**Background**

A consumer kitchen brand wants a countertop stir-fry robot with a four-tray ingredient feeder, made under contract. Its customers cook fried noodles and similar dishes at home. They want to fill the machine, choose a recipe and walk away while it adds, stirs and heats.

**Goals**

- Cook and stir 1.5 kg of noodles with vegetables, about 3 litres when loose.
- Hold four prepared ingredients of up to 0.5 kg each, and add each at its own time without help.
- Store at least 250 ml of each of four liquid seasonings and dose them automatically.
- Report the weight of what is added to within 20 g.
- Keep the food covered while it cooks. Condensed steam must not run onto the worktop.
- With the power off, the user can still uncover the food by hand with at most 40 N.
- Everything that touches food comes off without tools, for washing at the sink.

**Constraints**

- Volume: 20,000 a year.
- Width, handles included: at most 650 mm. Height in every position: at most 600 mm.
- It stands on a worktop 600 mm deep, and no part of it, moving or still, reaches past the worktop's edges.
- Mass: at most 15 kg, empty.
- Supply: 230 V, at most 1.9 kW, through a detachable cord to an IEC 60320 C14 inlet.
- Duty: three dishes a day of 15 minutes' stirring each, for five years.
- Environment: steam, hot oil, salty and acidic sauces, and spills on every upper surface.
- Standards: IEC 60335-1 for household appliances, and the food-contact rules of the markets where it is sold.

The designer's answer:

## What a full pan asks

A pan 263 mm across inside and 89 mm deep holds 3 litres at a depth of 59 mm, which leaves 30 mm to the rim. Dragging the whole load round takes about 15 N × 0.5 × 90 mm = 0.7 N m. I size the stirrer for 2 N m running and 4 N m jammed. At 22 rpm the duty comes to 5,475 dishes × 15 min × 22 = 1.8 million turns.

## Four ingredients, one pan

| Choice | Taken | Rejected, and why |
|---|---|---|
| Feeding | Sliding rack, one lifter | Four fixed tippers: even at 80 mm pitch the outer trays' far sides lie over 150 mm from the middle, outside the pan's 131.5 mm inner radius |
| Stirring | Paddle on a planetary drive | One central paddle: food circles with it and hardly moves in the middle |
| Uncovering | Hinged arm | Straight lift: the lid stays above the pan, where the ingredients must fall |
| Stirrer motor | Beside the spindle, with a belt | On top of the spindle: its gearbox is 33 mm high, and the arm has 20.5 mm over its frame |

The rack travels 271 mm. At its station a tray tips through 120° about a rod near the pan. Its lip then lies about 30 mm inside the rim's edge and 60 mm above it. The lifter stands 30 mm ahead of the pan's centre, so the tray's front corner is only a few millimetres inside the pan wall.

## Reaching the floor of the pan

A 36-tooth sun gear is keyed to the lid. A 24-tooth planet rolls round it at 45 mm and turns the paddle 2.5 times per orbit. The paddle tips pass at least 104 mm from the centre all the way round, beyond the floor's flat radius of 94.5 mm. The paddle runs about 2 mm above the floor and rises toward its tips, as the pan's corner does. A scraper on the stirrer's housing reaches a radius of 116 mm and pushes food along, but doesn't touch the wall.

The stirrer's reaction, 4 N m / 143 mm = 28 N, goes through the handle bracket's leg, which drops between two lugs on the seat.

## A lid that yields

A worm gearmotor holds the lid without a brake, but would also block it in a power cut. Two tolerance rings therefore join shaft and arm, and slip at 3 N m each. Opening by hand takes (6 + 3) N m / 284 mm = 32 N at the loop. The 3 N m for the lid's weight is an estimate, still to be weighed.

Two steel posts on the chassis carry the hinge, so the plastic column carries none of the lid's load.

| Axis | Needs | Has |
|---|---|---|
| Lid | 3 N m | Motor 7 N m, clutch 6 N m; each shaft end sees 3 N m, about 34 MPa beside its tapped hole |
| Stirrer | 0.7 N m | 2 N m, 4 N m peak; two 608 bearings |
| Rack | 2.8 kg × 9.81 × 0.2 = 5.5 N, about 8 N with starting | 60 N; 1 N m on a 15 mm pinion radius gives 67 N |
| Lifter | 0.6 kg × 9.81 × 80 mm = 0.47 N m at the tray's pivot; about 1 N m at the lifter (estimate) | 3.5 N m |

## Heat beside plastic

The 1,800 W plate stands on ceramic spacers above the steel chassis. A 240 °C thermostat and a 280 °C fuse are in series with it. Run dry with the thermostat stuck, the plate's rim reaches about 290 °C as the fuse opens, but the gasket is for 260 °C and the PPS seat melts near 280 °C: a lower fuse rating has to be worked out. The feeder's wall is 6 mm from the pan's rim. I estimate 93 °C there, too near ABS's softening point, and the feeder's top starts only 3 mm above the rim, so body and top are both PC-ABS. The top's lower edge is still to be tested for heat, as is the lifter's ABS housing, whose spout stands in the same wall 21 mm above the rim.

## Pieces for 20,000 a year

This volume pays for moulds, press tools and a casting die.

| Pieces | Material | Process and what it asks |
|---|---|---|
| Pan | Aluminium 3003-H14 | Drawn and coated; generous corner |
| Base shells, column | PC-ABS V0 | Moulded; 2.5 mm walls with draft |
| Arm shell and cover, feeder body and top | PC-ABS | Moulded; slides for the side openings in shell, body and top |
| Seat, gears, stirrer housing, paddle | PPS-GF40, for heat and steam | Moulded |
| Arm frame | Aluminium A380 | Die-cast; bearing and clutch bores machined |
| Chassis, posts, feeder frame | Galvanised steel | Blanked; posts and frame also bent |
| Rack, lifter, pulleys | PA6-GF30 | Moulded |
| Carriers; latch and guides | PA6; acetal | Moulded; carriers have spring arms |
| Bottle door | ABS | Moulded |
| Trays, drip cup | Copolyester | Moulded in polished tools |
| Pinion, drive and clutch hubs | Stainless steel | Sintered; straight bores |
| Spindle, paddle shaft | Stainless 430, 303 | Turned, flats milled |
| Handle bracket and grip | Bakelite | Pressed |

Gearmotors, pumps, bearings, seals, belt, heater, load cells, 24 V supply and display are bought.

## Crossing from feeder to cooker

Mains stays in the cooker. One keyed lead takes 24 V and data to the feeder. Four peristaltic pumps draw from four 300 ml bottles and feed 4 mm tubes, which share an 18 mm hose to the arm's tail. A seven-core ribbon climbs the column with a slack bend for the lid's swing.

Load cells sit in the cooker's legs. The feeder's locating rings can touch only the rubber feet below them, so they don't carry weighed load.

## Building and washing

Supply, fan and two boards go in from below on one hatch, which also serves for repair. Chassis, posts and lid motor follow, then the deck, seat and heater. The arm is built separately and joined by sliding in the hinge shaft. The stirrer then pushes onto the spindle, where a magnet holds it.

For washing, the pan lifts out, the stirrer pulls off, a button frees the lid and the trays unclip. At mid-stroke the rack lifts off its guides. With the lid open, condensate runs to a gutter under the hinge and into the cup.

## Check against the brief

| Target | Verdict |
|---|---|
| 1.5 kg, 3 litres | Volume and torque met; mixing to be tested |
| Four ingredients, 0.5 kg each | Drive met, room missed: 0.5 kg at 3 litres per 1.5 kg needs 1 litre; a tray holds about 0.54 litre, so leafy food fills it well below 0.5 kg. Trays 60 mm longer and 40 mm taller would hold about 1.15 litres at 80 mm pitch; their tipping has to be worked out again. Clean pouring at the front corner to be tested |
| Seasonings, 250 ml each | Met: 300 ml |
| Weight to 20 g | To be tested; the hose may pull on the cooker |
| Food covered while it cooks | Met while it stirs; missed while a tray tips, as the lid must then be open. The controller has to switch the heater off before the lid opens, which isn't in the model yet; will the buyer allow those seconds uncovered? |
| Condensate | To be tested |
| Opening by hand, 40 N | To be tested: 32 N at the clutch's nominal torque and the estimated lid weight |
| Washing without tools | Missed: seasoning tubes and nozzles stay in place and must be flushed. Will the buyer accept flushing? |
| Width 650 mm | Met: 571 mm, or 631 mm with the longer trays |
| Height 600 mm | Met: 519 mm, lid fully open; a longer tray, 255 mm from its rod to its far corner, tips up to 280 + 255 = 535 mm |
| Worktop 600 mm deep | Missed: the rack sweeps 653 mm, and about 705 mm is needed with the hose behind. Narrower trays at 80 mm pitch cut rack and travel by 30 mm each, to a sweep of 593 mm; the arm's tail must be shortened, the hose leave arm and feeder sideways through elbows, and lead and mains cord take angled plugs in the 58 mm left behind the base, to stay within 600 mm; the hose's twist as the lid swings is to be tested |
| 15 kg | Estimate 13 kg; to be weighed |
| 1.9 kW, C14 | C14 met. Power met at nominal values: 1,800 W heater + 14 W stirrer + about 5 W fan and display = 1,819 W. A heater 5% over its rating would make that 1,909 W, so it must be ordered to +3% at most |
| Five years' duty | To be tested |
| Steam, oil, sauces, spills | To be tested: kerbs, drains and seals are drawn, but oil can crack stressed PC-ABS, so its grade has to be chosen for that |
| IEC 60335-1, food contact | Missed until the fuse's rating and the finger traps below are put right; the rest to be tested |
| 20,000 a year | Processes suit it; not costed |

Weak spots still open:

- The scraper leaves about 15 mm to the wall. If food stays there, it must reach further and still clear the wall as the lid opens.
- The stirrer must stand still while seasoning is dosed. At 40 ml/min, 20 ml takes 30 s. The heater must be turned down meanwhile, and scorching tested.

## Moving parts that can trap fingers

The lid has no sensing edge. Closing at a quarter of the motor's torque, it presses with (3 + 1.75) N m / 320 mm = 15 N at the front, but about 120 N at the rear rim, 39 mm from the hinge. It needs an edge that reverses the motor at a touch; one that bears the heat of the pan's rim, and contacts that survive washing, have to be worked out. The rack can push with 85 N when jammed and the lifter pulls trays down, both unguarded: they need guards or lower current limits.

The model that follows lacks this edge and the other changes named above. All hold up its release, as do the buyer's two answers.

design.py (build123d, millimetres) builds the pieces and their assembly, and ends with product, the parts list, where each made piece names the folder of its shop programs. Its other words: bodies: what moves as one, the first standing still; joins: how the copies of a body hold; joints: a tree, each at 0 in the pose drawn; after: joints that move first; holds_by: the pair that keeps a setting, or hand, or load; stops: copies that meet at the end of a range; couples: gears, screws, belts and cables; followers: pushed along until they touch; springs: their two ends; cables: drawn only; order: each copy with the way it comes from, and how far; show: about six seconds of the product at work; carries: the load of its use; yearly: how many are made in a year; spec: the ratings, loads, sizes and flows of such a product; drives: what moves each axis; tools: tool points with their payload. Part 1 of 4:

FILE: design.py
"""Countertop stir-fry robot: cooker with lifting lid and planetary stirrer, and a four-tray feeder."""
import functools
import math

from build123d import *


# ---- mouldings and screws
WALL = 2.5
DRAFT = 1
PIN_DRAFT = 0.5
LEAD_IN = 0.5
COVE, THIN_COVE, ROOT_COVE = 1.2, 0.9, 0.6  # inside corners: between walls, between thin walls, and at the roots of ribs and bosses
SHUT_OFF = 3  # the lean of faces on which a mould's halves shut
GATE_ROOM = 0.8  # over a gate's vestige
PILOT = {2.2: 1.75, 2.9: 2.3, 3.5: 2.8, 4.2: 3.4}  # thread-forming screw: hole in its boss
FILLED_PILOT = 2.5  # the same for 2.9 in glass-filled plastics
CLEAR = {2.2: 2.5, 2.9: 3.3, 3.5: 3.9, 4.2: 4.6, 3: 3.4, 4: 4.5, 5: 5.5}
MAGNET_D, MAGNET_H = 6, 3
HALL, HALL_SINK = (10, 6), 0.6  # a Hall switch, and the depth of the seat that locates it
BOARD_T = 1.6

# ---- cooker base: origin on the table, under the pan's centre
BASE_W, BASE_D, BASE_Y, BASE_R = 288, 453, -11.5, 28
BASE_FRONT, BASE_REAR = BASE_Y - BASE_D / 2, BASE_Y + BASE_D / 2
SKIRT_Z, DECK_Z, SHOULDER_R = 57, 108, 8
BELLY_Z, BELLY_TOP, BELLY_SLOPE, BELLY_INSET = 30, 60, 12, 2.8
FLOOR_Z = BELLY_Z + WALL
BELLY_GATE_Y, BELLY_GATE_W, BELLY_GATE_H = -10, 24, 1.2  # the bottom shell's gate faces a pocket in the upper shell's right wall
CREASE_Y, PANEL_SLOPE = -152, 21
PANEL = Plane((0, CREASE_Y, DECK_Z), (1, 0, 0), (0, -math.sin(math.radians(PANEL_SLOPE)), math.cos(math.radians(PANEL_SLOPE))))
PANEL = PANEL.shift_origin(PANEL.from_local_coords((0, -44, 0)))
BACK = Plane((0, BASE_REAR, SKIRT_Z), (-1, 0, 0), (0, math.cos(math.radians(DRAFT)), math.sin(math.radians(DRAFT))))
INLET_AT, INLET_CUT = (-92, 23), (27.5, 32)  # IEC 60320 C14
SOCKET_AT, SOCKET_D = (96, 23), 12  # GX12
BEZEL_W, BEZEL_D, BEZEL_R, BEZEL_T, GLASS_T = 282, 88, 23, 3, 1.1
GLASS_BED_W, GLASS_BED_T = 6, 0.5  # the glass's edge lies on a bed of silicone, which yields as the bezel grows with heat
SCREEN_AT, SCREEN_W, SCREEN_D = (30, 1.5), 178, 54
KNOB_AT, KNOB_D, KNOB_Z, KNOB_H, ENCODER_SHAFT_L = (-103, 1.5), 48, 4.1, 13, 15
KNOB_BOARD, KNOB_BOARD_Z, KNOB_SCREWS, KNOB_PLUG = (38, 30), -6.5, [(-14.5, 0), (14.5, 0)], (0, -10.6)
LEGS = [(x, y) for x in (-113, 113) for y in (-214, 180)]
LEG_D, LEG_Z, CELL_D, CELL_Z, CELL_H = 22, 5, 16, 11, 10
SWITCH_X, SWITCH_Z, SWITCH_Y, SWITCH_BOX_W, SWITCH_BOX_Z = 63, 42, -228, 60, 24
VENT_COUNT, VENT_PITCH, VENT_ROWS = 12, 7, (-105, 85)
SHELL_SCREWS, SHELL_SCREW_Z = [(s * x, y) for x, y in ((112, -118), (112, 98), (52, 188)) for s in (-1, 1)], 88
CHASSIS_Z, CHASSIS_T = 66, 1.5
DRAIN_X, DRAIN_Y, DRAIN_D, DRAIN_END, DOWNPIPE_TOP, DOWNPIPE_D = 101, 14, 7, 72, 77, 16  # two spouts drain the seat through downpipes that are open to the table
DRAINS = [(s * DRAIN_X, DRAIN_Y) for s in (-1, 1)]
KERB_R, KERB_T, KERB_H, COLUMN_OPENING = 136.2, 2, 5, (44, 48)  # kerbs round the deck's openings, under the seat's collar and in the column
CHASSIS_SIDE = [(102, -96, 8), (102, DRAIN_Y - 16, 3), (DRAIN_X - 16, DRAIN_Y - 16, 10), (DRAIN_X - 16, DRAIN_Y + 16, 10), (102, DRAIN_Y + 16, 3), (102, 88, 8), (43, 135, 8), (43, 207, 5)]
CHASSIS_OUTLINE = CHASSIS_SIDE + [(-x, y, r) for x, y, r in CHASSIS_SIDE[::-1]]
CHASSIS_SCREWS = [(s * x, y) for x, y in ((78, -85), (92, 45), (30, 148), (9, 199)) for s in (-1, 1)]
CHASSIS_WAYS = [(0, 0, 9.5), (0, 118, 22), (52, 98, 22)]  # holes for cables: x, y, diameter
EARTH_AT, CLINCH_D = (88, 72), 5.4
SUPPLY_AT, SUPPLY_Z, SUPPLY_HOLES = (-25, -152), 31.5, [(x, y) for x in (-52.5, 52.5) for y in (-38.5, 38.5)]  # its maker lets screws in by 3 at most
BOARD_Z = 41
DRIVE_BOARD, COOKER_BOARD_AT = (110, 80), (-22, 88)
COOKER_PLUGS = {"feeder": (-35, 33), "lid switch": (-20, 33), "lid motor": (-2, 33), "arm": (22, 33), "relay": (48, 21), "cell 4": (48, 8), "cell 3": (48, -6), "probe": (48, -19),
                "supply": (37, -32), "fan": (22, -33), "display": (8, -33), "knob": (-10, -33), "speaker": (-26, -33), "cell 1": (-48, -15), "cell 2": (-48, 15)}
POWER_BOARD, POWER_BOARD_AT = (74, 56), (82, 138)
POWER_PLUGS = {"mains": (14, 19), "supply": (14, -19), "heater": (-14, -19), "coil": (-31, 8)}
FAN_AT, FAN_W, FAN_H, FAN_PITCH, FAN_Z = (0, -35), 60, 15, 50, 40
HATCH_Z, HATCH_LAP, HATCH_LEFT, HATCH_RIGHT = BELLY_Z - WALL, 1.2, -34, 41  # supply, fan and boards are built and tested on a hatch, and go in from below with it
HATCH_OPENING = [(-91, -201.5), (HATCH_RIGHT, -201.5), (HATCH_RIGHT, 109), (120, 109), (120, 167), (HATCH_RIGHT, 167), (HATCH_RIGHT, 129), (-78, 129), (-78, 47),
                 (HATCH_LEFT, 47), (HATCH_LEFT, -102.5), (-91, -102.5)]
HATCH_SCREWS = [(-98, -152), (48, -152), (48, -35), (-41, -35), (-85, 88), (82, 102), (82, 174)]
SPEAKER_AT, SPEAKER_D = (-95, -25), 40
MAINS_X, MAINS_Z, WIRE_FORKS = 126, 52, (-90, -20, 50)  # forks hold the switch's two wires along the wall, away from the signal leads
CUP_AT, CUP_W, CUP_Z, CUP_H = (97, 164), 62, 100, 41

# ---- pan, seat and heater: the pan's origin is the centre of its rim, its handle along x
RIM_Z, RIM_R, PAN_R, PAN_H, PAN_T, PAN_CORNER = 183, 140, 134.5, 92, 3, 40
RIM_BREAK = 0.5  # both edges of the rim
HANDLE_ANGLE, HANDLE_DROP, LUG_DROP = -45, 19, 15
BRACKET_W, BRACKET_H, BRACKET_L, BRACKET_LEG, BRACKET_LEG_W = 44, 25, 43, 54.5, 33
GRIP_D, GRIP_L, CAP_H, GRIP_NECK_D, GRIP_NECK_L = 27, 127, 4, 24.4, 18
LUG_W, LUG_H, LUG_L, STUD_L, STUD_TAP = 42, 16, 46, 25, 15
HEATER_Z, HEATER_R = RIM_Z - PAN_H, PAN_R - PAN_CORNER
SEAT_R, SEAT_Z, SEAT_GAP, SEAT_LUG_R, SEAT_LUG_Z = 141, 117, 2.5, 145.5, 119
HEATER_ANGLES = (30, 150, 270)
HEATER_SCREWS = [(52 * math.cos(math.radians(a)), 52 * math.sin(math.radians(a))) for a in HEATER_ANGLES]
SEAT_FOOT_R, SEAT_FOOT_D, SEAT_FOOT_BORE = HEATER_R - 4, 7, 3.2  # under the gasket, outside each heater screw, the seat stands on the chassis
CUTOUTS, CUTOUT_PAD, HEATER_PINS = [(-47, -27), (47, -27)], 7, (-8, 8)  # thermostat and thermal fuse, on pads beside the element; the element's ends
INSULATOR_D, INSULATOR_H = 10, 12  # steatite, 0.02 W/K each with its screw: the chassis stays under 75 C at its bosses
PROBE_D = 34
BOOT_R, BOOT_Z, BOOT_GRIP = (11.6, 22.5), (-10.2, -6), 0.6  # the boot is stretched over the probe and clamped on the heater's neck: radius and upper end of each seat
BOOT_T, HEATER_NECK_Z = 1.3, -11
HEATER_EARTH_AT, GASKET_T, GASKET_GAP = (-8, 42), 4, 2.5

# ---- column and hinge
HINGE_Y, HINGE_UP, LID_OPEN, LID_RANGE = 179, 16, 86, 90
HINGE_Z = RIM_Z + HINGE_UP
COLUMN_W, COLUMN_D, COLUMN_Z, HEAD_W, HEAD_R = 80, 62, 160, 49.4, 27
COLUMN_SCREWS, COLUMN_WEB_Z = [(x, HINGE_Y + y) for x in (-28, 28) for y in (-17, 17)], 127
POST_T, POST_W, POST_BEND, POST_FOOT, POST_SCREWS = 2, 42, 2, 24, [(13, -14), (13, 14)]
BUSH_D, SLEEVE_D, HEX_AF, HINGE_WAY_D = 16, 14, 8, 12.5  # the bushes sit in the posts alone; the shaft passes the column with 1.6 all round
HINGE_AF, HINGE_END_D = 7.94, 7.4  # drawn hexagon bar of 5/16 inch, which slides into the motor's hexagon of 8
CLUTCH_TORQUE, CLUTCH_D, CLUTCH_BORE, CLUTCH_X, CLUTCH_L, CLUTCH_FLANGE, RING_W = 6, 16, 18, 35.1, 6.5, 1.5, 5
HINGE_SHAFT_L, HINGE_CAP_D, HINGE_CAP_HOLE, CAP_X = 2 * (CLUTCH_X + CLUTCH_FLANGE), 20, 16, 44
RIBBON_CORES, RIBBON_SLOT_W, ARM_SOCKET, ARM_SOCKET_Y, LID_MAGNET = 7, 14.5, (18, 7), HINGE_Y + 3.5, (14, HINGE_Y + 3)
GUTTER_W, GUTTER_D, GUTTER_H, SPOUT_X = 98, 70, 7.5, 73

# ---- gearmotors: worm gearbox 58 x 40
BOX_R, BOX_L, BOX_END, BOX_H, BOX_TAP, CAN_D, CAN_L, ENCODER_L = 20, 40, 18, 33, 6, 31.5, 52, 9
SHAFT_D, SHAFT_FLAT, SHAFT_L = 8, 7, 19
FLAT_START, LIFTER_FLAT_START = 8.5, 4.3  # a hub is pushed home against the end of its shaft's flat
MOTOR_HOLES = [(x, y) for x in (13, -35) for y in (-15, 15)]
LID_MOTOR_HOLES, LID_MOTOR_TAP = [(x, y) for x in (-13, -35) for y in (-14, 14)], 7  # the lid's gearbox has a round nose
INSERT_AF, INSERT_L, INSERT_PLAY, INSERT_LAP, INSERT_BOSS = 14, 11, 0.08, 1, 20.5  # the steel hub in pulleys, planet and lifter

# ---- arm, lid and stirrer, drawn with the lid shut: origin at the centre of the pan's rim
ARM_W, ARM_R, NOSE_Y, ARM_REAR = 92, 9, -45, 208
NOSE_Z, SEAM_Z, ARM_TOP, BREAST_Y, KEEL_Z, ARCH_Z = 68, 81, 97, 25, 15, 33
TAIL_W, TAIL_Y, TAIL_Z, COUPLING_D, HOSE_D = 60, 238, 63, 22, 18
SLOT_W, SLOT_R = 50.2, HEAD_R + 1
FRAME_Z, FRAME_T, FRAME_W, CHEEK_T, CHEEK_R = NOSE_Z + WALL, 3.5, 72, 7.6, 13
FRAME_TOP = FRAME_Z + FRAME_T
TOWER_D, TOWER_Z, BEARING_D, BEARING_H, SPACER_H = 30, 41, 22, 7, 10  # 608 bearings
NOSE_SCREWS, HEEL_SCREWS, TAIL_SCREWS = [(-29, -8), (29, -8)], [(-14, 192), (14, 192)], [(-18.5, 222), (18.5, 222)]
PULLEY_TEETH, BELT_PITCH, BELT_W, BELT_TEETH, PULLEY_Z, PULLEY_H = 24, 5, 9, 45, 77, 13  # HTD 5M
PULLEY_R = PULLEY_TEETH * BELT_PITCH / math.tau
MOTOR_Y = (BELT_TEETH - PULLEY_TEETH) * BELT_PITCH / 2
# The motor shifts either way to tension the belt: under its pulley it slides on two sleeves, and the two rear screws, which lie open, clamp it
MOTOR_SLOT_W, MOTOR_SHIFT, MOTOR_SLEEVE_L, PARK_R = 6, 1, FRAME_T + 0.1, 12.5
SPINDLE_END, SPINDLE_NECK_D, COUPLING_MAGNET_D, COUPLING_PLAY = -23.5, 10, 8, 0.15
SLEEVE_PILOT_D, SLEEVE_PILOT_Z = SPINDLE_NECK_D + 0.2, -6.5  # above the hexagon, the stirrer's sleeve fits the spindle's round neck, which keeps it from rocking
PADS, PAD_W, PAD_L, NOZZLES = [(-30, 59), (30, 59)], 10, 45, (-12, 12)
PANE_R, PANE_Z, PANE_T, PANE_HOLE, PANE_EDGE_Z, LID_RIM_W = 138, 7, 4, 44, 2.4, 9
PANE_TOP = PANE_Z + PANE_T
PANE_RING_CORD, COLLAR_Z = 2.5, PANE_Z - 2  # an O-ring presses the glass against the mount
MOUNT_W, MOUNT_FRONT, MOUNT_REAR, LOOP_Y, LOOP_Z = 90, -48, 23.5, -113, 40
LOOP_HOLE, LOOP_HOLE_Y = (58, 29), -83
# The lid comes off for washing: it hangs on two studs under the arm's nose, by a sprung latch that the button in its loop pushes back
BUTTON_W, BUTTON_Z, BUTTON_PROUD = 26, 60, 1
STUD_D, STUD_NECK_D, STUD_END, LATCH_Z, LATCH_T, LATCH_TRAVEL = 11, 7, 58.8, 62.4, 3, 2.6
LATCH_SPRING_D, LATCH_SPRING_WIRE, LATCH_SPRING_L, LATCH_SPRING_FREE, LATCH_SPRING_Y = 5, 0.5, 14, 19, -60
GRIP_SCREWS, GRIP_SCREW_Z = [(x, y) for x in (-27, 27) for y in (-31, 9)], 53
COLLAR_D, COLLAR_SCREWS = 60, [(15.5 * math.cos(math.radians(a)), 15.5 * math.sin(math.radians(a))) for a in (30, 150, 270)]
CHIMNEY_AT, CHIMNEY_W, CHIMNEY_D = (65, 24), 32, 40
MODULE, SUN_TEETH, PLANET_TEETH, GEAR_Z, GEAR_H, SUN_KEY = 1.5, 36, 24, -15, 8, 17
OFFSET = MODULE * (SUN_TEETH + PLANET_TEETH) / 2
HUB_R, SNOUT_R, HUB_TOP, HUB_Z, SNOUT_Z, SLEEVE_OD = 41, 25, -2, -29, -44, 16
HUB_SCREWS = [(35.5, 0), *[(x, s * y) for x, y in ((4, 35.3), (-38, 23.5)) for s in (-1, 1)]]
# The gear chamber is greased for life (H1) and sealed: a gasket under its cover, lip seals on the sun gear's neck and the paddle's shaft, an O-ring on the sleeve
HUB_GASKET_T, HUB_GASKET_GAP, SUN_SEAL, PADDLE_SEAL, SLEEVE_RING, SLEEVE_RING_Z = 1.5, 1, (22, 28, 4), (8, 16, 5), (13.5, 1.5), -3.8
COVER_Z, KEY_PLAY, KEY_NOSE = HUB_TOP + HUB_GASKET_GAP, 0.6, 2.4
PADDLE_L, PADDLE_TOP, PADDLE_Z, PADDLE_SWEEP, PADDLE_T, PADDLE_ROOT_T, PADDLE_TURN = 140, -62, -87, 18, 3.6, 7, -30
SCRAPER_R, SCRAPER_Z, SCRAPER_T = 116, -66, 4.2

# ---- feeder: origin in the middle of its top
FEEDER_AT, FEEDER_W, FEEDER_D, FEEDER_R, FEEDER_DRAFT = (-245, -30, 272), 198, 448, 20, 0.7
FEEDER_SEAM, FEEDER_FLOOR, LIP_H = -86, -262, 2.8
FEEDER_SCREWS, FEEDER_SCREW_Z = [(x, y) for x in (-72, 72) for y in (-140, 66)], -20
HOLD_W, HOLD_H, HOLD_Z, HOLD_DEPTH, LAMP_Z, LAMP_SIZE = 68, 24, -27, 12, -104, (16, 3)
FEEDER_FEET = [(x, y) for x in (-75, 35) for y in (-195, 195)]
RING_D, RING_H, RING_SCREWS, RING_TURNS = 48, 11, (-48, -68), (-12, 14)
RING_BORE, RING_LIP_D, RING_LIP_H = 28.5, 24, 2.5  # only the lip can touch, and only the rubber foot under the load cell: the weighed leg stays free
DOOR_W, DOOR_Z, BOTTLE, BOTTLE_Y, BOTTLE_Z = 154, (-252.5, -98), (36, 76, 120), 180, -252  # the bottles slide out over the sill, drawn by their caps
BOTTLE_CAP, DOOR_ARM_L, DOOR_BARB_L, FINGER_HOLE_D = (0, 16), 24, 10, 22
PUMP_X, PUMP_Y, PUMP_Z, PUMP_PITCH = (-66, -22, 22, 66), 150, -48, 48
PLATE_Z, PLATE_T, PLATE_SCREWS = -13, 1.5, [(-51, -10), (0, -40), (-44, 110), (44, 110)]
FEEDER_BOARD_AT, FEEDER_BOARD_Z = (0, -155), -11.5
FEEDER_PLUGS = {"rack motor": (-32, -33), "rack switch": (-14, -33), "lead": (1, -33), "lifter switch": (16, -33), "lifter motor": (34, -33), "lamp": (0, 33),
                **{f"pump {k + 1}": (-48, 24 - 11 * k) for k in range(4)}}
HOSE_AT, LEAD_AT = (0, -65), (44, -74)  # in the rear wall
TRAY_PITCH, TRAY_COUNT, RACK_Y = 90, 4, 9
TRAYS = [(k - (TRAY_COUNT - 1) / 2) * TRAY_PITCH for k in range(TRAY_COUNT)]
RACK_L, RACK_LEFT, RACK_RIGHT, RACK_DECK, RACK_GAP = 382, -99, 93, 12, 0.6
GLIDE, GLIDE_T, GLIDES = (6, 104), 1, [(x, y) for x in (-73, 71) for y in (-76, 76)]  # the rack slides on four strips, let into the top
SPINE_W, SPINE_H, BAR_W, BAR_H, HUMP_W, HUMP_H = 24, 28, 22, 18, 25, 19
BAY_X, CARRIER_W, CARRIER_Z = -4, 63, 10
PIVOT_X, PIVOT_Z, PIVOT_D, KNUCKLE_R, TIP_RANGE = 84, 8, 5, 7, 120
GUIDE_X, GUIDE_Y, GUIDE_W, GUIDE_L, LIP_W, LIP_TOP = -59, 35, 26, 26, 4, 2.5
WING_Z, GUIDE_H, GUIDE_RAMP_L, GUIDE_RAMP_H = LIP_TOP + 0.5, 6.5, 4, 1  # ramps at both ends lead the rack's lips under a guide's wings
LIPS = [(0, 40), *[(s * y, 54) for y in (77, 137) for s in (-1, 1)]]  # middle and length. They hold the rack down at every station; at mid-stroke it lifts off for washing
PINION_TEETH, PINION_X, HOME_AT = 20, -25, (-25, 162)
PINION_FACE, PINION_Z, PINION_HUB_D = (2, 9), PLATE_Z + FLAT_START, 16
PINION_R = MODULE * PINION_TEETH / 2
PINION_SEAL, PINION_KERB_H, SPRUE_D = (PINION_HUB_D, 22, 4), 1.5, 6
STROKE = TRAYS[-1] + 0.5
TRAY_TOP, TRAY_FOOT, TRAY_X, TRAY_Z, TRAY_H, TRAY_WALL = (162, 83), (126, 67), 4, 12.5, 61, 1.8
TAB_X, TAB_W, TAB_T, TAB_SCREW = (8, 76), 30, 0.5, 13
LIFTER_X, LIFTER_Z, DRUM_R, DRUM_W, FINGER_W = 74.5, -24, 23.5, 30, 11
FINGER_TIP, EYE_R, LIFT_PIN_D, LIFT_PIN_L, LIFTER_MAGNET = (-54, 19), 4.5, 4, 24, (-14, 0)
NOTCH_Z, POCKET_X, POCKET_Y = -64, 11, (-18.5, 15.5)
SILL_Z, POCKET_FALL, SPOUT_H, POCKET_HALL_Y = NOTCH_Z - 4.3, 1, 7, POCKET_Y[1] + 3.3 - HALL_SINK  # the pocket's floor falls outward, and ends as a spout over the sill
POCKET_SCREWS = [(22, -28), (22, 25), (82, 25)]


# ---- features that many pieces share
def cut(*tools):
    for tool in tools:
        add(tool, mode=Mode.SUBTRACT)


def rise(sketch, z0, z1, draft=DRAFT):
    """The sketch carried from z0 to z1, narrowing by the draft as it goes."""
    way = Vector(0, 0, z1 - z0)
    faces = [f.moved(Pos(0, 0, z0)) for f in sketch.faces()]
    faces = [f if f.normal_at().dot(way) > 0 else -f for f in faces]
    return Part() + [Solid.extrude_taper(f, way, draft) if draft else Solid.extrude(f, way) for f in faces]


def block(w, d, r, z0, z1, at=(0, 0), draft=DRAFT):
    with BuildSketch() as plan:
        with Locations(at):
            RectangleRounded(w, d, r) if r else Rectangle(w, d)
    return rise(plan.sketch, z0, z1, draft)


def brick(x0, x1, y0, y1, z0, z1, r=0, draft=0):
    return block(x1 - x0, y1 - y0, r, z0, z1, ((x0 + x1) / 2, (y0 + y1) / 2), draft)


def peg(d, z0, z1, at=(0, 0), draft=DRAFT):
    """A round pin, d across at z0, narrowing toward z1."""
    base = Plane((*at, z0), z_dir=(0, 0, z1 - z0))
    tip = d / 2 - abs(z1 - z0) * math.tan(math.radians(draft))
    return Solid.make_cone(d / 2, tip, abs(z1 - z0), base) if draft else Solid.make_cylinder(d / 2, abs(z1 - z0), base)


def rod(d, z0, z1, at=(0, 0)):
    return peg(d, z0, z1, at, 0)


def outline(corners):
    """A closed outline through corners (u, v) or (u, v, radius), drawn anticlockwise."""
    if sum(a[0] * b[1] - a[1] * b[0] for a, b in zip(corners, corners[1:] + corners[:1])) < 0:
        corners = corners[::-1]
    with BuildSketch() as sketch:
        with BuildLine():
            Polyline(*[c[:2] for c in corners], close=True)
        make_face()
        for u, v, *radius in corners:
            if radius:
                fillet(sketch.vertices().sort_by_distance((u, v, 0))[0], radius[0])
    return sketch.sketch


def turned(corners):
    """An outline (radius, z) turned about z."""
    return Solid.revolve((Plane.XZ * outline(corners)).face(), 360, Axis.Z)


def across(sketch, x0, x1):
    """An outline (y, z) carried along x."""
    return Plane.YZ * rise(sketch, x0, x1, 0)


def along(sketch, y0, y1):
    """An outline (x, z) carried along y."""
    return Plane.XZ * rise(sketch, -y0, -y1, 0)


def inside_corners(part, *heights):
    """The edges at which a wall rises from the level faces at these heights."""
    floors = [face for face in part.faces().filter_by(Plane.XY) if any(abs(face.center().Z - z) < 0.01 for z in heights)]
    return ShapeList(edge for face in floors for edge in face.edges() if part.is_inside(edge @ 0.5 + face.normal_at() * 0.1 + (edge % 0.5).cross(face.normal_at()) * 0.1))


def rounded(solid, z, r):
    """The solid with the edges of its end face at z rounded."""
    return solid.fillet(r, solid.edges().filter_by_position(Axis.Z, z - 0.01, z + 0.01))


def bosses(places, screw, root, end, depth=None):
    """Bosses from root to end, cored from their end for a thread-forming screw."""
    depth = math.copysign(depth or abs(end - root), root - end)
    flare = 2 * abs(end - root) * math.tan(math.radians(PIN_DRAFT))
    add([peg(2.1 * screw + flare, root, end, at, PIN_DRAFT) for at in places])
    cut([peg(PILOT[screw], end, end + depth, at, PIN_DRAFT) for at in places])


def wells(places, screw, d, mouth, roof, draft=DRAFT):
    """Hollow towers that take a screw's head up to the piece that it holds."""
    add([peg(d + 2 * WALL, mouth + 1, roof, at, draft) for at in places])
    cut([peg(d, mouth, roof - WALL, at, draft) for at in places], [rod(CLEAR[screw], roof - WALL, roof, at) for at in places])


def magnet_seat(at, z, height):
    add(peg(MAGNET_D + 2.6, z - math.copysign(0.5, height), z + height, at))
    cut(rod(MAGNET_D + 0.1, z, z + height, at))


def hall_seat(z0, z1, at=(0, 0)):
    return block(HALL[0] + 0.4, HALL[1] + 0.4, 0.5, z0, z1, at, 3)


def flatted(d, flat):
    """The section of a shaft with one flat, toward +x."""
    with BuildSketch() as section:
        Circle(d / 2)
        with Locations((flat, 0)):
            Rectangle(d, d, mode=Mode.SUBTRACT)
    return section.sketch


def shaft_bore(z0, z1):
    return rise(flatted(SHAFT_D + INSERT_PLAY, SHAFT_FLAT + INSERT_PLAY), z0, z1, 0)


def hub_room(z):
    """The place of a drive hub. The plastic begins at z, and laps the hub's corners at both ends."""
    return [hexagon(INSERT_AF, z + INSERT_LAP, z + INSERT_LAP + INSERT_L), rod(12.6, z, z + INSERT_L + 2 * INSERT_LAP)]


def hexagon(af, z0, z1, draft=0):
    with BuildSketch() as section:
        RegularPolygon(af / 2, 6, major_radius=False)
    return rise(section.sketch, z0, z1, draft)


def polar(r, degrees):
    return r * math.cos(math.radians(degrees)), r * math.sin(math.radians(degrees))


def five_flats(af):
    """The corners of a hexagon without its side toward +y: the two sides next to it run on to a point."""
    return [(0, af), *[polar(af / math.sqrt(3), degrees) for degrees in (180, 240, 300, 0)]]


def gear(teeth, turn=0, backlash=0.25):
    """Involute teeth, 20 degrees; one tooth stands at the angle turn."""
    pitch = MODULE * teeth / 2
    base, root, tip = pitch * math.cos(math.radians(20)), pitch - 1.25 * MODULE, pitch + MODULE

    def half(r):
        roll = math.acos(min(base / r, 1))
        return math.degrees((math.pi * MODULE - backlash) / (4 * pitch) + math.tan(math.radians(20)) - math.radians(20) - math.tan(roll) + roll)

    with BuildSketch() as wheel:
        with BuildLine():
            for k in range(teeth):
                a = turn + 360 * k / teeth
                for side in (-1, 1):
                    ThreePointArc(*[polar(r, a + side * half(r)) for r in (root, pitch, tip)])
                Line(polar(tip, a - half(tip)), polar(tip, a + half(tip)))
                Line(polar(root, a + half(root)), polar(root, a + 360 / teeth - half(root)))
        make_face()
    return wheel.sketch


def level(plane):
    """The plane of a drafted wall, stood upright: side cores draw out level."""
    return Plane(plane.origin, plane.x_dir, (0, math.copysign(1, plane.z_dir.Y), 0))


def corner_holes(size, at=(0, 0), edge=4.5):
    return [(at[0] + x * (size[0] / 2 - edge), at[1] + y * (size[1] / 2 - edge)) for x in (-1, 1) for y in (-1, 1)]


def around(at, places):
    return [(at[0] + x, at[1] + y) for x, y in places]


FAN_SCREWS = corner_holes((FAN_PITCH, FAN_PITCH), FAN_AT, 0)
BOARD_SCREWS = corner_holes(DRIVE_BOARD, COOKER_BOARD_AT) + corner_holes(POWER_BOARD, POWER_BOARD_AT)
POST_X = BOX_H / 2
POST_FEET = [(s * (POST_X + u), HINGE_Y + v) for s in (-1, 1) for u, v in POST_SCREWS]
CLINCH_NUTS = HEATER_SCREWS + POST_FEET + [EARTH_AT]


# ---- cooker base
def cup_pocket(grow):
    return block(CUP_W + 2 + 2 * grow, CUP_W + 2 + 2 * grow, 9 + grow, DECK_Z + 1, CUP_Z - grow, CUP_AT, 4)


@functools.cache
def upper_body(inset):
    with BuildPart() as body:
        add(block(BASE_W - 2 * inset, BASE_D - 2 * inset, BASE_R - inset, SKIRT_Z, DECK_Z - inset, (0, BASE_Y)))
        split(bisect_by=PANEL.offset(-inset), keep=Keep.BOTTOM)
        fillet(body.edges().filter_by(Axis.X).sort_by_distance((0, CREASE_Y, DECK_Z))[0], 12 - inset)
        tops = body.faces().filter_by(lambda f: f.normal_at().Z > 0.5)
        fillet([e for f in tops for e in f.edges() if sum(e in g.edges() for g in tops) == 1], SHOULDER_R - inset)
        cut(cup_pocket(inset))
    return body.part


def back_openings(reach):
    with BuildPart() as openings:
        add(level(BACK) * block(*INLET_CUT, 1.5, -4, reach, INLET_AT, 0))
        add(level(BACK) * rod(SOCKET_D + 0.3, -4, reach, SOCKET_AT))
    return openings.part


def deck_openings():
    """For the seat and for the column's posts."""
    top, low = DECK_Z + KERB_H, DECK_Z - WALL - 0.5
    return [peg(2 * KERB_R, top, low), block(*COLUMN_OPENING, 4, top, low, (0, HINGE_Y))]


def make_upper_shell():
    with BuildPart() as shell:
        add(upper_body(0))
        cut(upper_body(WALL))
        bosses(SHELL_SCREWS, 3.5, DECK_Z - WALL, SHELL_SCREW_Z)
        fillet(inside_corners(shell.part, DECK_Z - WALL, CUP_Z), COVE)
        add(peg(2 * (KERB_R + KERB_T), DECK_Z - 1.5, DECK_Z + KERB_H))
        add(block(*[side + 2 * KERB_T - 0.4 for side in COLUMN_OPENING], 4 + KERB_T, DECK_Z, DECK_Z + KERB_H, (0, HINGE_Y)))
        cut(deck_openings(), [rod(CLEAR[3.5], DECK_Z - WALL, DECK_Z, at) for at in COLUMN_SCREWS])
        cut(block(SCREEN_W + 16, 66, 2, SKIRT_Z + 10, DECK_Z, (SCREEN_AT[0], PANEL.origin.Y + 2), 0))
        cut(block(KNOB_BOARD[0] + 4, 42, 3, SKIRT_Z + 10, DECK_Z, (KNOB_AT[0], PANEL.origin.Y + 4), 0))
        cut(back_openings(2), block(2 * GATE_ROOM, BELLY_GATE_W + 4, ROOT_COVE, SKIRT_Z, BELLY_TOP + 1, (BASE_W / 2 - WALL, BELLY_GATE_Y)))
    return shell.part


@functools.cache
def bottom_body(inset):
    lean = inset / math.cos(math.radians(BELLY_SLOPE)) + BELLY_INSET
    front = BASE_FRONT + BELLY_INSET + 0.3 + inset
    with BuildPart() as body:
        add(block(BASE_W - 2 * lean, BASE_D - 2 * lean, BASE_R - lean, BELLY_TOP, BELLY_Z + inset, (0, BASE_Y), BELLY_SLOPE))
        fillet(body.faces().sort_by(Axis.Z)[0].edges(), 4 - inset)
        add(brick(SWITCH_X - SWITCH_BOX_W / 2 + inset, SWITCH_X + SWITCH_BOX_W / 2 - inset, front, -203 - inset, BELLY_TOP, SWITCH_BOX_Z + inset, 5 - inset, DRAFT))
    return body.part


def vents(side, reach):
    """Slanted slots through one side of the bottom shell."""
    with BuildSketch() as slots:
        for y in VENT_ROWS:
            with Locations((y, 45)), GridLocations(VENT_PITCH, 0, VENT_COUNT, 1):
                SlotOverall(17, 3, rotation=65)
    return across(slots.sketch, side * (BASE_W / 2 - 12), side * (BASE_W / 2 + reach))


SWITCH_FACE = Plane((SWITCH_X, SWITCH_Y, SWITCH_Z), (1, 0, 0), (0, -1, 0))


def switch_window(reach):
    with BuildPart() as window:
        add(SWITCH_FACE * block(35, 22, 2, 0, reach, draft=0))
        add(SWITCH_FACE * block(19.2, 13, 0, -3.5, 0, draft=0))
    return window.part


def hatch_plan(grow):
    with BuildSketch() as plan:
        add(outline([(*corner, 2) for corner in HATCH_OPENING]))
        if grow:
            offset(amount=grow)
    return plan.sketch


def make_service_hatch():
    feet = around(SUPPLY_AT, SUPPLY_HOLES)
    with BuildPart() as hatch:
        add([rise(hatch_plan(HATCH_LAP), BELLY_Z, HATCH_Z, 0), *[peg(17, BELLY_Z, HATCH_Z, at) for at in HATCH_SCREWS]])
        add([block(1.5, 140, 0, BELLY_Z, BELLY_Z + 6, (x, -28), PIN_DRAFT) for x in (HATCH_LEFT + 1, HATCH_RIGHT - 1)])  # ribs that locate it in its opening
        bosses(BOARD_SCREWS, 2.9, BELLY_Z, BOARD_Z)
        bosses(FAN_SCREWS, 3.5, BELLY_Z, FAN_Z)
        add(peg(FAN_W + 0.4, BELLY_Z, FAN_Z, FAN_AT, PIN_DRAFT) - peg(FAN_W - 2.8, FAN_Z, BELLY_Z, FAN_AT, PIN_DRAFT))  # a duct, so that the fan draws outside air only
        add([peg(8, BELLY_Z, SUPPLY_Z, at) for at in feet])
        cut([rod(CLEAR[3], HATCH_Z, SUPPLY_Z, at) for at in feet], [rod(CLEAR[3.5], HATCH_Z, BELLY_Z, at) for at in HATCH_SCREWS])
        with BuildSketch(Plane.XY.offset(HATCH_Z)):  # the fan's grille
            for x in range(-24, 25, 6):
                with Locations((FAN_AT[0] + x, FAN_AT[1])):
                    SlotOverall(round(2 * math.sqrt((FAN_W / 2 - 3) ** 2 - x ** 2)), 3.5, rotation=90)
        extrude(amount=WALL, mode=Mode.SUBTRACT)
    return hatch.part


def make_bottom_shell():
    with BuildPart() as shell:
        add(bottom_body(0))
        add([peg(LEG_D + 1, BELLY_Z + 1, LEG_Z, at) for at in LEGS])
        cut(bottom_body(WALL))
        # a load cell sits in each leg, under a bulkhead
        cut([peg(CELL_D + 0.5, LEG_Z, CELL_Z + CELL_H, at, PIN_DRAFT) for at in LEGS])
        cut([peg(LEG_D - 2 * WALL, FLOOR_Z, CELL_Z + CELL_H + WALL, at) for at in LEGS], [rod(6, CELL_Z + CELL_H, BELLY_Z, at) for at in LEGS])
        wells(SHELL_SCREWS, 3.5, 10, BELLY_Z, SHELL_SCREW_Z)
        bosses(CHASSIS_SCREWS, 4.2, FLOOR_Z, CHASSIS_Z, 16)
        cut([peg(4.8, BELLY_Z, CHASSIS_Z - 18.5, at) for at in CHASSIS_SCREWS])
        bosses(HATCH_SCREWS, 3.5, BELLY_Z, BOARD_Z - 2)
        add([peg(DOWNPIPE_D + 4, BELLY_Z + 1, DOWNPIPE_TOP, at) for at in DRAINS])
        cut([peg(DOWNPIPE_D, BELLY_Z, DOWNPIPE_TOP, at) for at in DRAINS])
        fillet(inside_corners(shell.part, FLOOR_Z).filter_by(lambda e: e.is_closed) + inside_corners(shell.part, BELLY_Z, SWITCH_BOX_Z + WALL, CELL_Z + CELL_H + WALL), COVE)
        for y in WIRE_FORKS:
            add(block(8, 2.2, 0, FLOOR_Z, MAINS_Z + 8, (MAINS_X, y), PIN_DRAFT))
            cut(block(2.8, 4, 0, MAINS_Z + 8, MAINS_Z - 1.4, (MAINS_X, y), PIN_DRAFT))
        with BuildSketch(Plane.XY.offset(BELLY_Z)):  # the hatch's opening, and the speaker's grille
            add(hatch_plan(0))
            with Locations(SPEAKER_AT), GridLocations(5, 0, 5, 1):
                SlotOverall(22, 2, rotation=90)
        extrude(amount=WALL, mode=Mode.SUBTRACT)
        add(block(42, 2.7, 0, SWITCH_BOX_Z + WALL, SWITCH_Z + 13, (SWITCH_X, SWITCH_Y + 1), PIN_DRAFT))  # the switch's panel
        add(block(2, BELLY_GATE_W + 1, 0, BELLY_TOP, BELLY_TOP - BELLY_GATE_H - 0.3, (BASE_W / 2 - BELLY_INSET - 1, BELLY_GATE_Y)))  # the land on which the gate is cut off
        cut(switch_window(12), vents(1, 0), vents(-1, 0))
    return shell.part


def make_foot():
    with BuildPart() as foot:
        add(turned([(0, 0), (LEG_D / 2 - 0.5, 0, 2), (LEG_D / 2 - 0.2, LEG_Z - 1), (CELL_D / 2 - 1.5, LEG_Z - 1), (CELL_D / 2 - 2, CELL_Z - 1), (0, CELL_Z - 1)]))
        cut(peg(5.5, CELL_Z - 1, 4, draft=PIN_DRAFT))
    return foot.part


def chassis_holes():
    """x, y, diameter"""
    return [(*at, CLEAR[4.2]) for at in CHASSIS_SCREWS] + [(*at, CLINCH_D) for at in CLINCH_NUTS] + CHASSIS_WAYS


def make_chassis():  # also the heat shield
    with BuildPart() as chassis:
        add(rise(outline(CHASSIS_OUTLINE), 0, CHASSIS_T, 0))
        cut([rod(d, 0, CHASSIS_T, (x, y)) for x, y, d in chassis_holes()])
    return chassis.part


def seat_ring(r, top):
    """The seat's collar in section: a channel that stands on the deck."""
    return [(PAN_R + 1, top), (r - 0.1, top, 2), (r, DECK_Z), (r - 2, DECK_Z), (r - 2.3, top - WALL), (PAN_R + 1, top - WALL)]


LIP_Z = HEATER_Z - SEAT_GAP - GASKET_GAP


def sector(r0, r1, start, sweep):
    with BuildSketch() as plan:
        with BuildLine():
            arcs = [CenterArc((0, 0), r, start, sweep) for r in (r1, r0)]
            for end in (0, 1):
                Line(arcs[0] @ end, arcs[1] @ end)
        make_face()
    return plan.sketch


SEAT_LUGS, SEAT_LUG_SWEEP = (HANDLE_ANGLE + 7, HANDLE_ANGLE - 24), 17


def lug_pockets():
    return [rise(sector(SEAT_R + 0.2, SEAT_LUG_R - 2, start + 1.5, SEAT_LUG_SWEEP - 3), DECK_Z, SEAT_Z - 1) for start in SEAT_LUGS]


def drain_bores():
    return [peg(DRAIN_D + 0.6, HEATER_Z, DRAIN_END, at) for at in DRAINS]


def make_seat():
    low, centre = HEATER_Z - SEAT_GAP, (HEATER_R, HEATER_Z + PAN_CORNER)
    with BuildPart() as seat:
        with BuildSketch(Plane.XZ):
            with Locations(centre):
                Circle(PAN_CORNER + SEAT_GAP + WALL)
                Circle(PAN_CORNER + SEAT_GAP, mode=Mode.SUBTRACT)
            with Locations((HEATER_R + 1, 0)):
                Rectangle(SEAT_R, SEAT_Z, align=Align.MIN, mode=Mode.INTERSECT)
            lip = [(-8, LIP_Z), (1, LIP_Z), (1, low - 1), (1 + WALL, low - 1), (0.9 + WALL, LIP_Z - WALL), (-8, LIP_Z - WALL)]
            add(outline([(HEATER_R + r, z) for r, z in lip]))  # the heater's rim squeezes its gasket onto this lip
            add(outline(seat_ring(SEAT_R, SEAT_Z)))
        revolve(axis=Axis.Z)
        # the leg of the handle's bracket drops 9 deep between two lugs, which hold the pan against the stirrer
        add([rise(sector(SEAT_R - 1.7, SEAT_LUG_R, start, SEAT_LUG_SWEEP), DECK_Z, SEAT_LUG_Z) for start in SEAT_LUGS])
        add(rise(sector(SEAT_R - 1.7, SEAT_R + 1, HANDLE_ANGLE + 172, 16), DECK_Z, SEAT_LUG_Z))  # a tab marks the place of the pan's lug
        add([peg(DRAIN_D + 4.4, low - 1, DRAIN_END, at) for at in DRAINS])
        feet, chassis = [polar(SEAT_FOOT_R, a) for a in HEATER_ANGLES], CHASSIS_Z + CHASSIS_T
        add([peg(SEAT_FOOT_D, LIP_Z - WALL, chassis, at) for at in feet])
        cut(lug_pockets(), drain_bores(), [peg(SEAT_FOOT_BORE, chassis, LIP_Z - WALL, at, PIN_DRAFT) for at in feet])
    return seat.part


def make_bezel():
    w, d, r, floor = BEZEL_W - 5, BEZEL_D - 5, BEZEL_R - 2.5, BEZEL_T - GLASS_T
    with BuildPart() as bezel:
        add(block(BEZEL_W, BEZEL_D, BEZEL_R, 0, BEZEL_T, draft=1.5))
        fillet(bezel.faces().sort_by(Axis.Z)[-1].edges(), 1)
        cut(block(w, d, r, BEZEL_T, floor - GLASS_BED_T))
        add(block(w - 2 * GLASS_BED_W, d - 2 * GLASS_BED_W, r - GLASS_BED_W, floor - GLASS_BED_T, floor))
        cut(block(SCREEN_W + 0.6, SCREEN_D + 0.6, 0.5, 0, BEZEL_T, SCREEN_AT, 0), rod(7.3, 0, BEZEL_T, KNOB_AT))
        bosses(around(KNOB_AT, KNOB_SCREWS), 2.2, 0, KNOB_BOARD_Z)
        add(block(SCREEN_W + 15.4, 69, 2.5, 0, -2, SCREEN_AT) - block(SCREEN_W + 13, 66.6, 1.3, -2, 0, SCREEN_AT))  # a rib locates it in the deck's window
    return bezel.part


def knob_room(inset):
    return turned([(0, 0), (KNOB_D / 2 - inset, 0), (KNOB_D / 2 - 0.4 - inset, KNOB_H - 0.5 - inset), (0, KNOB_H - inset)])


def make_knob():
    with BuildPart() as knob:
        add(knob_room(0))
        cut(knob_room(WALL), turned([(KNOB_D / 2 - 1.6, KNOB_H), (KNOB_D / 2 - 1.5, KNOB_H - 2), (KNOB_D, KNOB_H - 2), (KNOB_D, KNOB_H)]))
        with PolarLocations(KNOB_D / 2 + 0.3, 36):  # flutes for the fingers
            add(peg(2, KNOB_H - 2, 0, draft=2.5), mode=Mode.SUBTRACT)
        add(peg(10, KNOB_H - WALL, 5.5))
        fillet(knob.edges().filter_by(GeomType.CIRCLE).filter_by_position(Axis.Z, KNOB_H - WALL - 0.6, KNOB_H - WALL), COVE)
        cut(rise(flatted(5.91, 4.41), 5.5, ENCODER_SHAFT_L - KNOB_Z, 0))
    return knob.part


def make_knob_ring():
    with BuildPart() as ring:
        add(turned([(KNOB_D / 2 - 1.47, 0), (KNOB_D / 2 - 0.1, 0), (KNOB_D / 2 - 0.2, 1.8, 0.6), (KNOB_D / 2 - 1.56, 1.8)]))
    return ring.part


def cup_body(inset):
    flare = 2 * CUP_H * math.tan(math.radians(4))
    with BuildPart() as body:
        add(block(CUP_W + flare - 2 * inset, CUP_W + flare - 2 * inset, 11 - inset, CUP_H, inset, draft=4))
        fillet(body.faces().sort_by(Axis.Z)[0].edges(), 3 - inset)
    return body.part


def make_drip_cup():
    with BuildPart() as cup:
        add(cup_body(0))
        add(block(CUP_W + 18, CUP_W + 9, 12, CUP_H, CUP_H - 1.8, (4.5, 0)))  # rim, with a lip to lift it by
        fillet(inside_corners(cup.part, CUP_H - 1.8), THIN_COVE)
        cut(cup_body(1.8))
    return cup.part


# ---- pan
def pan_section(depth):
    """The line that runs depth under the pan's inside, from the centre to the edge: (radius, z, corner radius)."""
    r = PAN_R - PAN_T + depth
    return [(0, PAN_T - PAN_H - depth), (r, PAN_T - PAN_H - depth, PAN_CORNER - PAN_T + depth), (r, -depth, 2 * PAN_T - depth), (RIM_R, -depth)]


def make_pan():
    with BuildPart() as pan:
        add(turned(pan_section(0) + pan_section(PAN_T)[::-1]))
        chamfer(pan.edges().filter_by(GeomType.CIRCLE).group_by(SortBy.RADIUS)[-1], RIM_BREAK)
    return pan.part


def pan_wall():
    """The pan, as the pieces on its wall see it: their z points outward, their y up."""
    return Solid.make_cylinder(PAN_R, 200, Plane((0, -100, -PAN_R), z_dir=(0, 1, 0)))


COLLAR_DROP = RIM_Z - HANDLE_DROP - SEAT_Z - 2


def collar_room():
    """The bracket's leg reaches down outside the seat's collar."""
    collar = Solid.make_cylinder(SEAT_R + 1.2, 200, Plane((0, -100, -PAN_R), z_dir=(0, 1, 0)))
    return brick(-BRACKET_W, BRACKET_W, -BRACKET_LEG - 10, -COLLAR_DROP, -4, 10, 0, 3) & collar


def make_handle_bracket():
    with BuildPart() as bracket:
        add(block(BRACKET_W, BRACKET_H, 9, -2, BRACKET_L, draft=1.5))
        fillet(bracket.faces().sort_by(Axis.Z)[-1].edges(), 2)
        add(brick(-BRACKET_LEG_W / 2, BRACKET_LEG_W / 2, -BRACKET_LEG, 0, -2, 13, 2, 3))
        cut(pan_wall(), collar_room(), block(BRACKET_W - 11, BRACKET_H - 11, 4, -2, BRACKET_L - 10, draft=1.5))
        cut(brick(-11.5, 11.5, 5 - COLLAR_DROP, -BRACKET_H / 2 - 2, -2, 8, 2, 3))
        cut(rise(flatted(17.2, 15.7), BRACKET_L, BRACKET_L - 4), peg(CLEAR[5] + 0.2, BRACKET_L - 10, BRACKET_L - 4))
    return bracket.part


def make_handle_grip():
    with BuildPart() as grip:
        add(peg(GRIP_D + 1, GRIP_L, 0, draft=PIN_DRAFT))
        thumb_rest = brick(-5, 5, 0, GRIP_D, GRIP_NECK_L, 4, 0, 2)
        cut(tube(2, 2 * GRIP_D, 0, GRIP_NECK_L) - peg(GRIP_NECK_D, GRIP_NECK_L, 0) - thumb_rest)
        add(rise(flatted(17, 15.5), 0, -3.7))
        cut(peg(GRIP_D - 7, GRIP_L, 15, draft=0.8), peg(CLEAR[5] + 0.4, 15, -3.7, draft=PIN_DRAFT))
    return grip.part


def make_handle_cap():  # a soft plug, which is prised out to reach the handle's screw
    with BuildPart() as cap:
        add(turned([(0, CAP_H), (GRIP_D / 2 + 0.4, CAP_H, 1.5), (GRIP_D / 2 + 0.5, 0), (10.35, 0), (10.1, -8), (8, -8), (7.8, CAP_H - 2), (0, CAP_H - 2)]))
    return cap.part


def make_pan_lug():
    with BuildPart() as lug:
        add(block(LUG_W, LUG_H, 7.5, -2, LUG_L, draft=1.5))
        fillet(lug.faces().sort_by(Axis.Z)[-1].edges(), 2)
        cut(pan_wall(), block(LUG_W - 8, LUG_H - 6.5, 4, -2, STUD_L + 1))
        cut(peg(9.6, LUG_L, STUD_L + 8), peg(CLEAR[5] + 0.2, STUD_L + 1, STUD_L + 8))
    return lug.part


# ---- column: origin on the table, under the hinge
@functools.cache
def column_body(inset):
    flare = (HINGE_Z - COLUMN_Z + 5) * math.tan(math.radians(DRAFT))
    with BuildSketch() as side:
        with Locations((0, HINGE_Z)):
            Circle(HEAD_R - inset)
        add(outline([(s * (HEAD_R - inset + out), z) for s, out, z in ((1, 0, HINGE_Z), (-1, 0, HINGE_Z), (-1, flare, COLUMN_Z - 5), (1, flare, COLUMN_Z - 5))]))
    with BuildPart() as head:
        add(across(side.sketch, -HEAD_W, HEAD_W))
        add(block(HEAD_W - 2 * inset, 80, 0, COLUMN_Z - 5, HINGE_Z + 30, draft=PIN_DRAFT), mode=Mode.INTERSECT)
        fillet(head.edges().filter_by(lambda e: abs(e.center().X) > 15 and e.center().Z > COLUMN_Z), 3.2 - inset)
    with BuildPart() as body:
        add(block(COLUMN_W - 2 * inset, COLUMN_D + 2 - 2 * inset, 10 - inset, DECK_Z, COLUMN_Z - inset))
        add(head.part)
    return body.part


def column_bores(side, reach):
    return Plane.YZ.shift_origin((0, 0, HINGE_Z)) * rod(HINGE_WAY_D, side * (HEAD_W / 2 - WALL - 2), side * (HEAD_W / 2 + reach))


def cable_slot():
    """The arm's cable sweeps this slot in the head"""
    return brick(-RIBBON_SLOT_W / 2, RIBBON_SLOT_W / 2, -2, HEAD_R + 4, HINGE_Z + HEAD_R + 1, HINGE_Z - 10, 2.5, SHUT_OFF)

def make_column():
    with BuildPart() as column:
        add(column_body(0))
        cut(column_body(WALL))
        fillet(inside_corners(column.part, COLUMN_Z - WALL), COVE)
        for x, y in COLUMN_SCREWS:  # posts, cored from below for their screws, and from above, where the gutter covers them
            add(peg(8.6, COLUMN_Z - WALL, DECK_Z, (x, y - HINGE_Y), 0.7))
            cut(peg(PILOT[3.5] + 0.1, DECK_Z, COLUMN_WEB_Z, (x, y - HINGE_Y), PIN_DRAFT), peg(5, COLUMN_Z, COLUMN_WEB_Z + 3, (x, y - HINGE_Y)))
        cut(column_bores(1, 3), column_bores(-1, 3))
        cut(cable_slot())
    return column.part


POST_H = HINGE_Z - CHASSIS_Z - CHASSIS_T


def make_hinge_post():  # steel side plate of the column
    t, r = POST_T, POST_BEND
    with BuildPart() as post:
        add(along(outline([(0, 0, r + t), (POST_FOOT, 0), (POST_FOOT, t), (t, t, r), (t, POST_H), (0, POST_H)]), -POST_W / 2, POST_W / 2))
        add(Plane.YZ * rod(POST_W, 0, t, (0, POST_H)))
        cut(Plane.YZ * rod(BUSH_D, 0, t, (0, POST_H)), [Plane.YZ * rod(CLEAR[4], 0, t, (y, POST_H + x)) for x, y in LID_MOTOR_HOLES])
        cut([rod(CLEAR[4], 0, t, at) for at in POST_SCREWS])
    return post.part


def gutter_room(inset):
    half_w, half_d = GUTTER_W / 2 - inset, GUTTER_D / 2 - inset
    plan = outline([(-half_w, -half_d, 12 - inset), (half_w, -half_d, 8 - inset), (half_w, -22 + inset, 2 + inset), (SPOUT_X + inset, -22 + inset),
                    (SPOUT_X + inset, -6 - inset), (half_w, -6 - inset, 2 + inset), (half_w, half_d, 12 - inset), (-half_w, half_d, 12 - inset)])
    return rise(plan, GUTTER_H, inset, SHUT_OFF)


def make_gutter():
    with BuildPart() as gutter:
        add(gutter_room(0))
        cut(rounded(gutter_room(1.8), 1.8, THIN_COVE), block(HEAD_W + 0.2, 2 * HEAD_R + 1.8, 3, 0, 1.8, draft=0))
    return gutter.part


def make_hinge_shaft():
    r = HINGE_END_D / 2
    with BuildPart() as shaft:
        add(hexagon(HINGE_AF, 0, HINGE_SHAFT_L))
        add(turned([(0, 0), (r, 0), (r + 1, 1), (r + 1, HINGE_SHAFT_L - 1), (r, HINGE_SHAFT_L), (0, HINGE_SHAFT_L)]), mode=Mode.INTERSECT)
        cut(tapped_end(HINGE_SHAFT_L), Rot(180, 0, 0) * tapped_end(0))  # a screw and washer at each end keep it in the arm
    return shaft.part


def make_clutch_hub():
    r = CLUTCH_D / 2
    with BuildPart() as hub:
        add(turned([(0, -CLUTCH_L), (r - 0.5, -CLUTCH_L), (r, 0.5 - CLUTCH_L), (r, 0), (CLUTCH_BORE / 2 + 2, 0), (CLUTCH_BORE / 2 + 2, CLUTCH_FLANGE), (0, CLUTCH_FLANGE)]))
        cut(hexagon(HINGE_AF + 0.1, -CLUTCH_L, CLUTCH_FLANGE))
    return hub.part


# ---- arm
def arm_slot(grow):
    """The room between the cheeks, where the column's head turns."""
    r = SLOT_R + grow
    with BuildSketch() as side:
        with Locations((HINGE_Y, HINGE_UP)):
            Circle(r)
        add(outline([(HINGE_Y, HINGE_UP + r), (TAIL_Y, HINGE_UP + r), (TAIL_Y, -20), (143 - grow, -20), (144 - grow, 29 + grow), (HINGE_Y, 29 + grow)]))
    flare = 2 * (HINGE_UP + SLOT_R + 20) * math.tan(math.radians(PIN_DRAFT))
    return across(side.sketch, -40, 40) & block(SLOT_W + flare + 2 * grow, 300, 0, -20, 60, (0, HINGE_Y), PIN_DRAFT)


@functools.cache
def arm_body(inset):
    i, front, low = inset, HINGE_Y - 29, HINGE_UP - 28
    side = outline([(NOSE_Y + i, SEAM_Z), (NOSE_Y + 0.3 + i, NOSE_Z + i, 10 - i), (BREAST_Y + i, NOSE_Z + i, 1 + i), (BREAST_Y + 1 + i, KEEL_Z + i, 10 - i),
                    (103 - i / 2, KEEL_Z + i, 12 - i), (115 - i / 2, ARCH_Z + i, 12 + i), (front + i, ARCH_Z + i, 10 + i), (front + 1 + i, low + i, 15 - i),
                    (ARM_REAR - 1.6 - i, low + i, 22 - i), (ARM_REAR - i, SEAM_Z)])
    with BuildPart() as body:
        add(across(side, -ARM_W, ARM_W))
        add(block(ARM_W - 2 * i, 600, 0, SEAM_Z, low - 1), mode=Mode.INTERSECT)
        fillet(body.edges().filter_by(lambda e: abs(e.center().X) > 30 and e.center().Z < SEAM_Z - 0.1), ARM_R - i)
        cut(arm_slot(i))
        if inset:  # where the slot's walls meet the cheeks and the rear wall
            rear = body.edges().sort_by_distance((0, ARM_REAR, HINGE_UP + SLOT_R))[0]
            cheeks = body.edges(Select.LAST).filter_by(lambda e: abs(abs(e.center().X) - SLOT_W / 2 - i) < 1 and e.center().Z < 29)
            fillet([rear, *cheeks], COVE)
        add(tail(i, TAIL_Z + i))
    return body.part


def tail(inset, end):
    """Half of the hose's socket, from the seam to end."""
    with BuildPart() as half:
        add(brick(inset - TAIL_W / 2, TAIL_W / 2 - inset, ARM_REAR - 16, TAIL_Y - inset, SEAM_Z, end, ARM_R - inset, DRAFT))
        fillet(half.faces().sort_by_distance((0, ARM_REAR, 2 * end - SEAM_Z))[0].edges(), 6 - inset)
    return half.part


COUPLING = Plane((0, TAIL_Y, SEAM_Z), (1, 0, 0), (0, 1, 0))
HINGE_AXIS = Plane.YZ.shift_origin((0, HINGE_Y, HINGE_UP))


def cap_bores(side, reach):
    with BuildPart() as bore:
        add(rod(11, side * (SLOT_W / 2 - 1), side * 35))
        add(rod(HINGE_CAP_HOLE + 0.05, side * 35, side * CAP_X))
        add(rod(HINGE_CAP_D + 0.4, side * CAP_X, side * (ARM_W / 2 + reach)))
    return HINGE_AXIS * bore.part


def pad_slot(w, z0, z1, at=(0, 0), draft=0):
    return block(w, PAD_L - PAD_W + w, w / 2 - 0.01, z0, z1, at, draft)


def make_arm_shell():
    roof = HINGE_UP + SLOT_R
    with BuildPart() as shell:
        add(arm_body(0))
        cut(arm_body(WALL))
        bosses(HEEL_SCREWS, 3.5, roof + WALL, FRAME_Z)
        wells(TAIL_SCREWS, 3.5, 8.6, TAIL_Z, FRAME_TOP)
        fillet(inside_corners(shell.part, roof, roof + WALL, TAIL_Z, TAIL_Z + WALL), ROOT_COVE)
        cut([rod(CLEAR[3.5], NOSE_Z, FRAME_Z, at) for at in NOSE_SCREWS], rod(TOWER_D + 0.4, NOSE_Z, FRAME_Z))
        magnet_seat(LID_MAGNET, roof + WALL, 2)
        cut(block(*ARM_SOCKET, 0.5, roof - 1, roof + WALL, (0, ARM_SOCKET_Y), 0), [pad_slot(PAD_W, KEEL_Z, KEEL_Z + WALL + 1, at) for at in PADS])
        cut(cap_bores(1, 0), cap_bores(-1, 0), COUPLING * rod(COUPLING_D, -WALL - 1, 0))
    return shell.part


@functools.cache
def cover_body(inset):
    with BuildPart() as body:
        add(brick(inset - ARM_W / 2, ARM_W / 2 - inset, NOSE_Y + inset, ARM_REAR - inset, SEAM_Z, ARM_TOP - inset, ARM_R - inset, DRAFT))
        fillet(body.faces().sort_by(Axis.Z)[-1].edges(), 7.5 - inset)
        add(tail(inset, ARM_TOP - 0.6 - inset))
    return body.part


def make_arm_cover():
    with BuildPart() as cover:
        add(cover_body(0))
        cut(cover_body(WALL))
        bosses(NOSE_SCREWS + TAIL_SCREWS, 3.5, ARM_TOP - WALL, FRAME_TOP)
        inner = ARM_W / 2 - WALL - 0.15
        for s in (-1, 1):  # ribs that locate it in the shell
            rib = outline([(s * x, z) for x, z in ((inner - 5, ARM_TOP - 2), (inner - 3.5, SEAM_Z - 3), (inner - 0.6, SEAM_Z - 3), (inner, SEAM_Z), (inner + 1, SEAM_Z), (inner + 0.7, ARM_TOP - 5.5), (inner - 1.5, ARM_TOP - 2.6))])
            add([along(rib, y - 2, y + 2) & block(ARM_W, 1.7, 0, ARM_TOP, SEAM_Z - 4, (0, y)) for y in (0, 55, 110, 165)])
        cut(COUPLING * rod(COUPLING_D, -WALL - 1, 0), rod(8, ARM_TOP - 4, ARM_TOP, (0, TAIL_Y - 20)))
    return cover.part


STIR_MOTOR = Location((0, MOTOR_Y, FRAME_Z), (0, 0, -90))
STIR_SCREWS = [(y, MOTOR_Y - x) for x, y in MOTOR_HOLES]
BEARING_SEAT, SHOULDER_Z = BEARING_D - 0.01, (FRAME_TOP - BEARING_H - SPACER_H, FRAME_TOP - BEARING_H)  # a bearing stands on each side of the shoulder


def frame_cores():
    """Cored from above: the upper bearing seat with its stock, the shoulder's and the motor's holes, windows for tubes and cable, and the park switch's seat."""
    low, high = SHOULDER_Z[0] - 0.3, SHOULDER_Z[1] + 0.3
    return [peg(BEARING_D - 0.6, FRAME_TOP, high, draft=1.7), peg(19.8, high, low, draft=1.7), peg(16, FRAME_TOP, FRAME_Z, (0, MOTOR_Y), 5),
            *[block(12, 66, 4, FRAME_TOP, FRAME_Z, (x, 128), 5) for x in (-21.5, 21.5)], block(12, 34, 4, FRAME_TOP, FRAME_Z, (0, 168), 5), hall_seat(FRAME_TOP, FRAME_TOP - HALL_SINK, (0, -PARK_R - 2))]
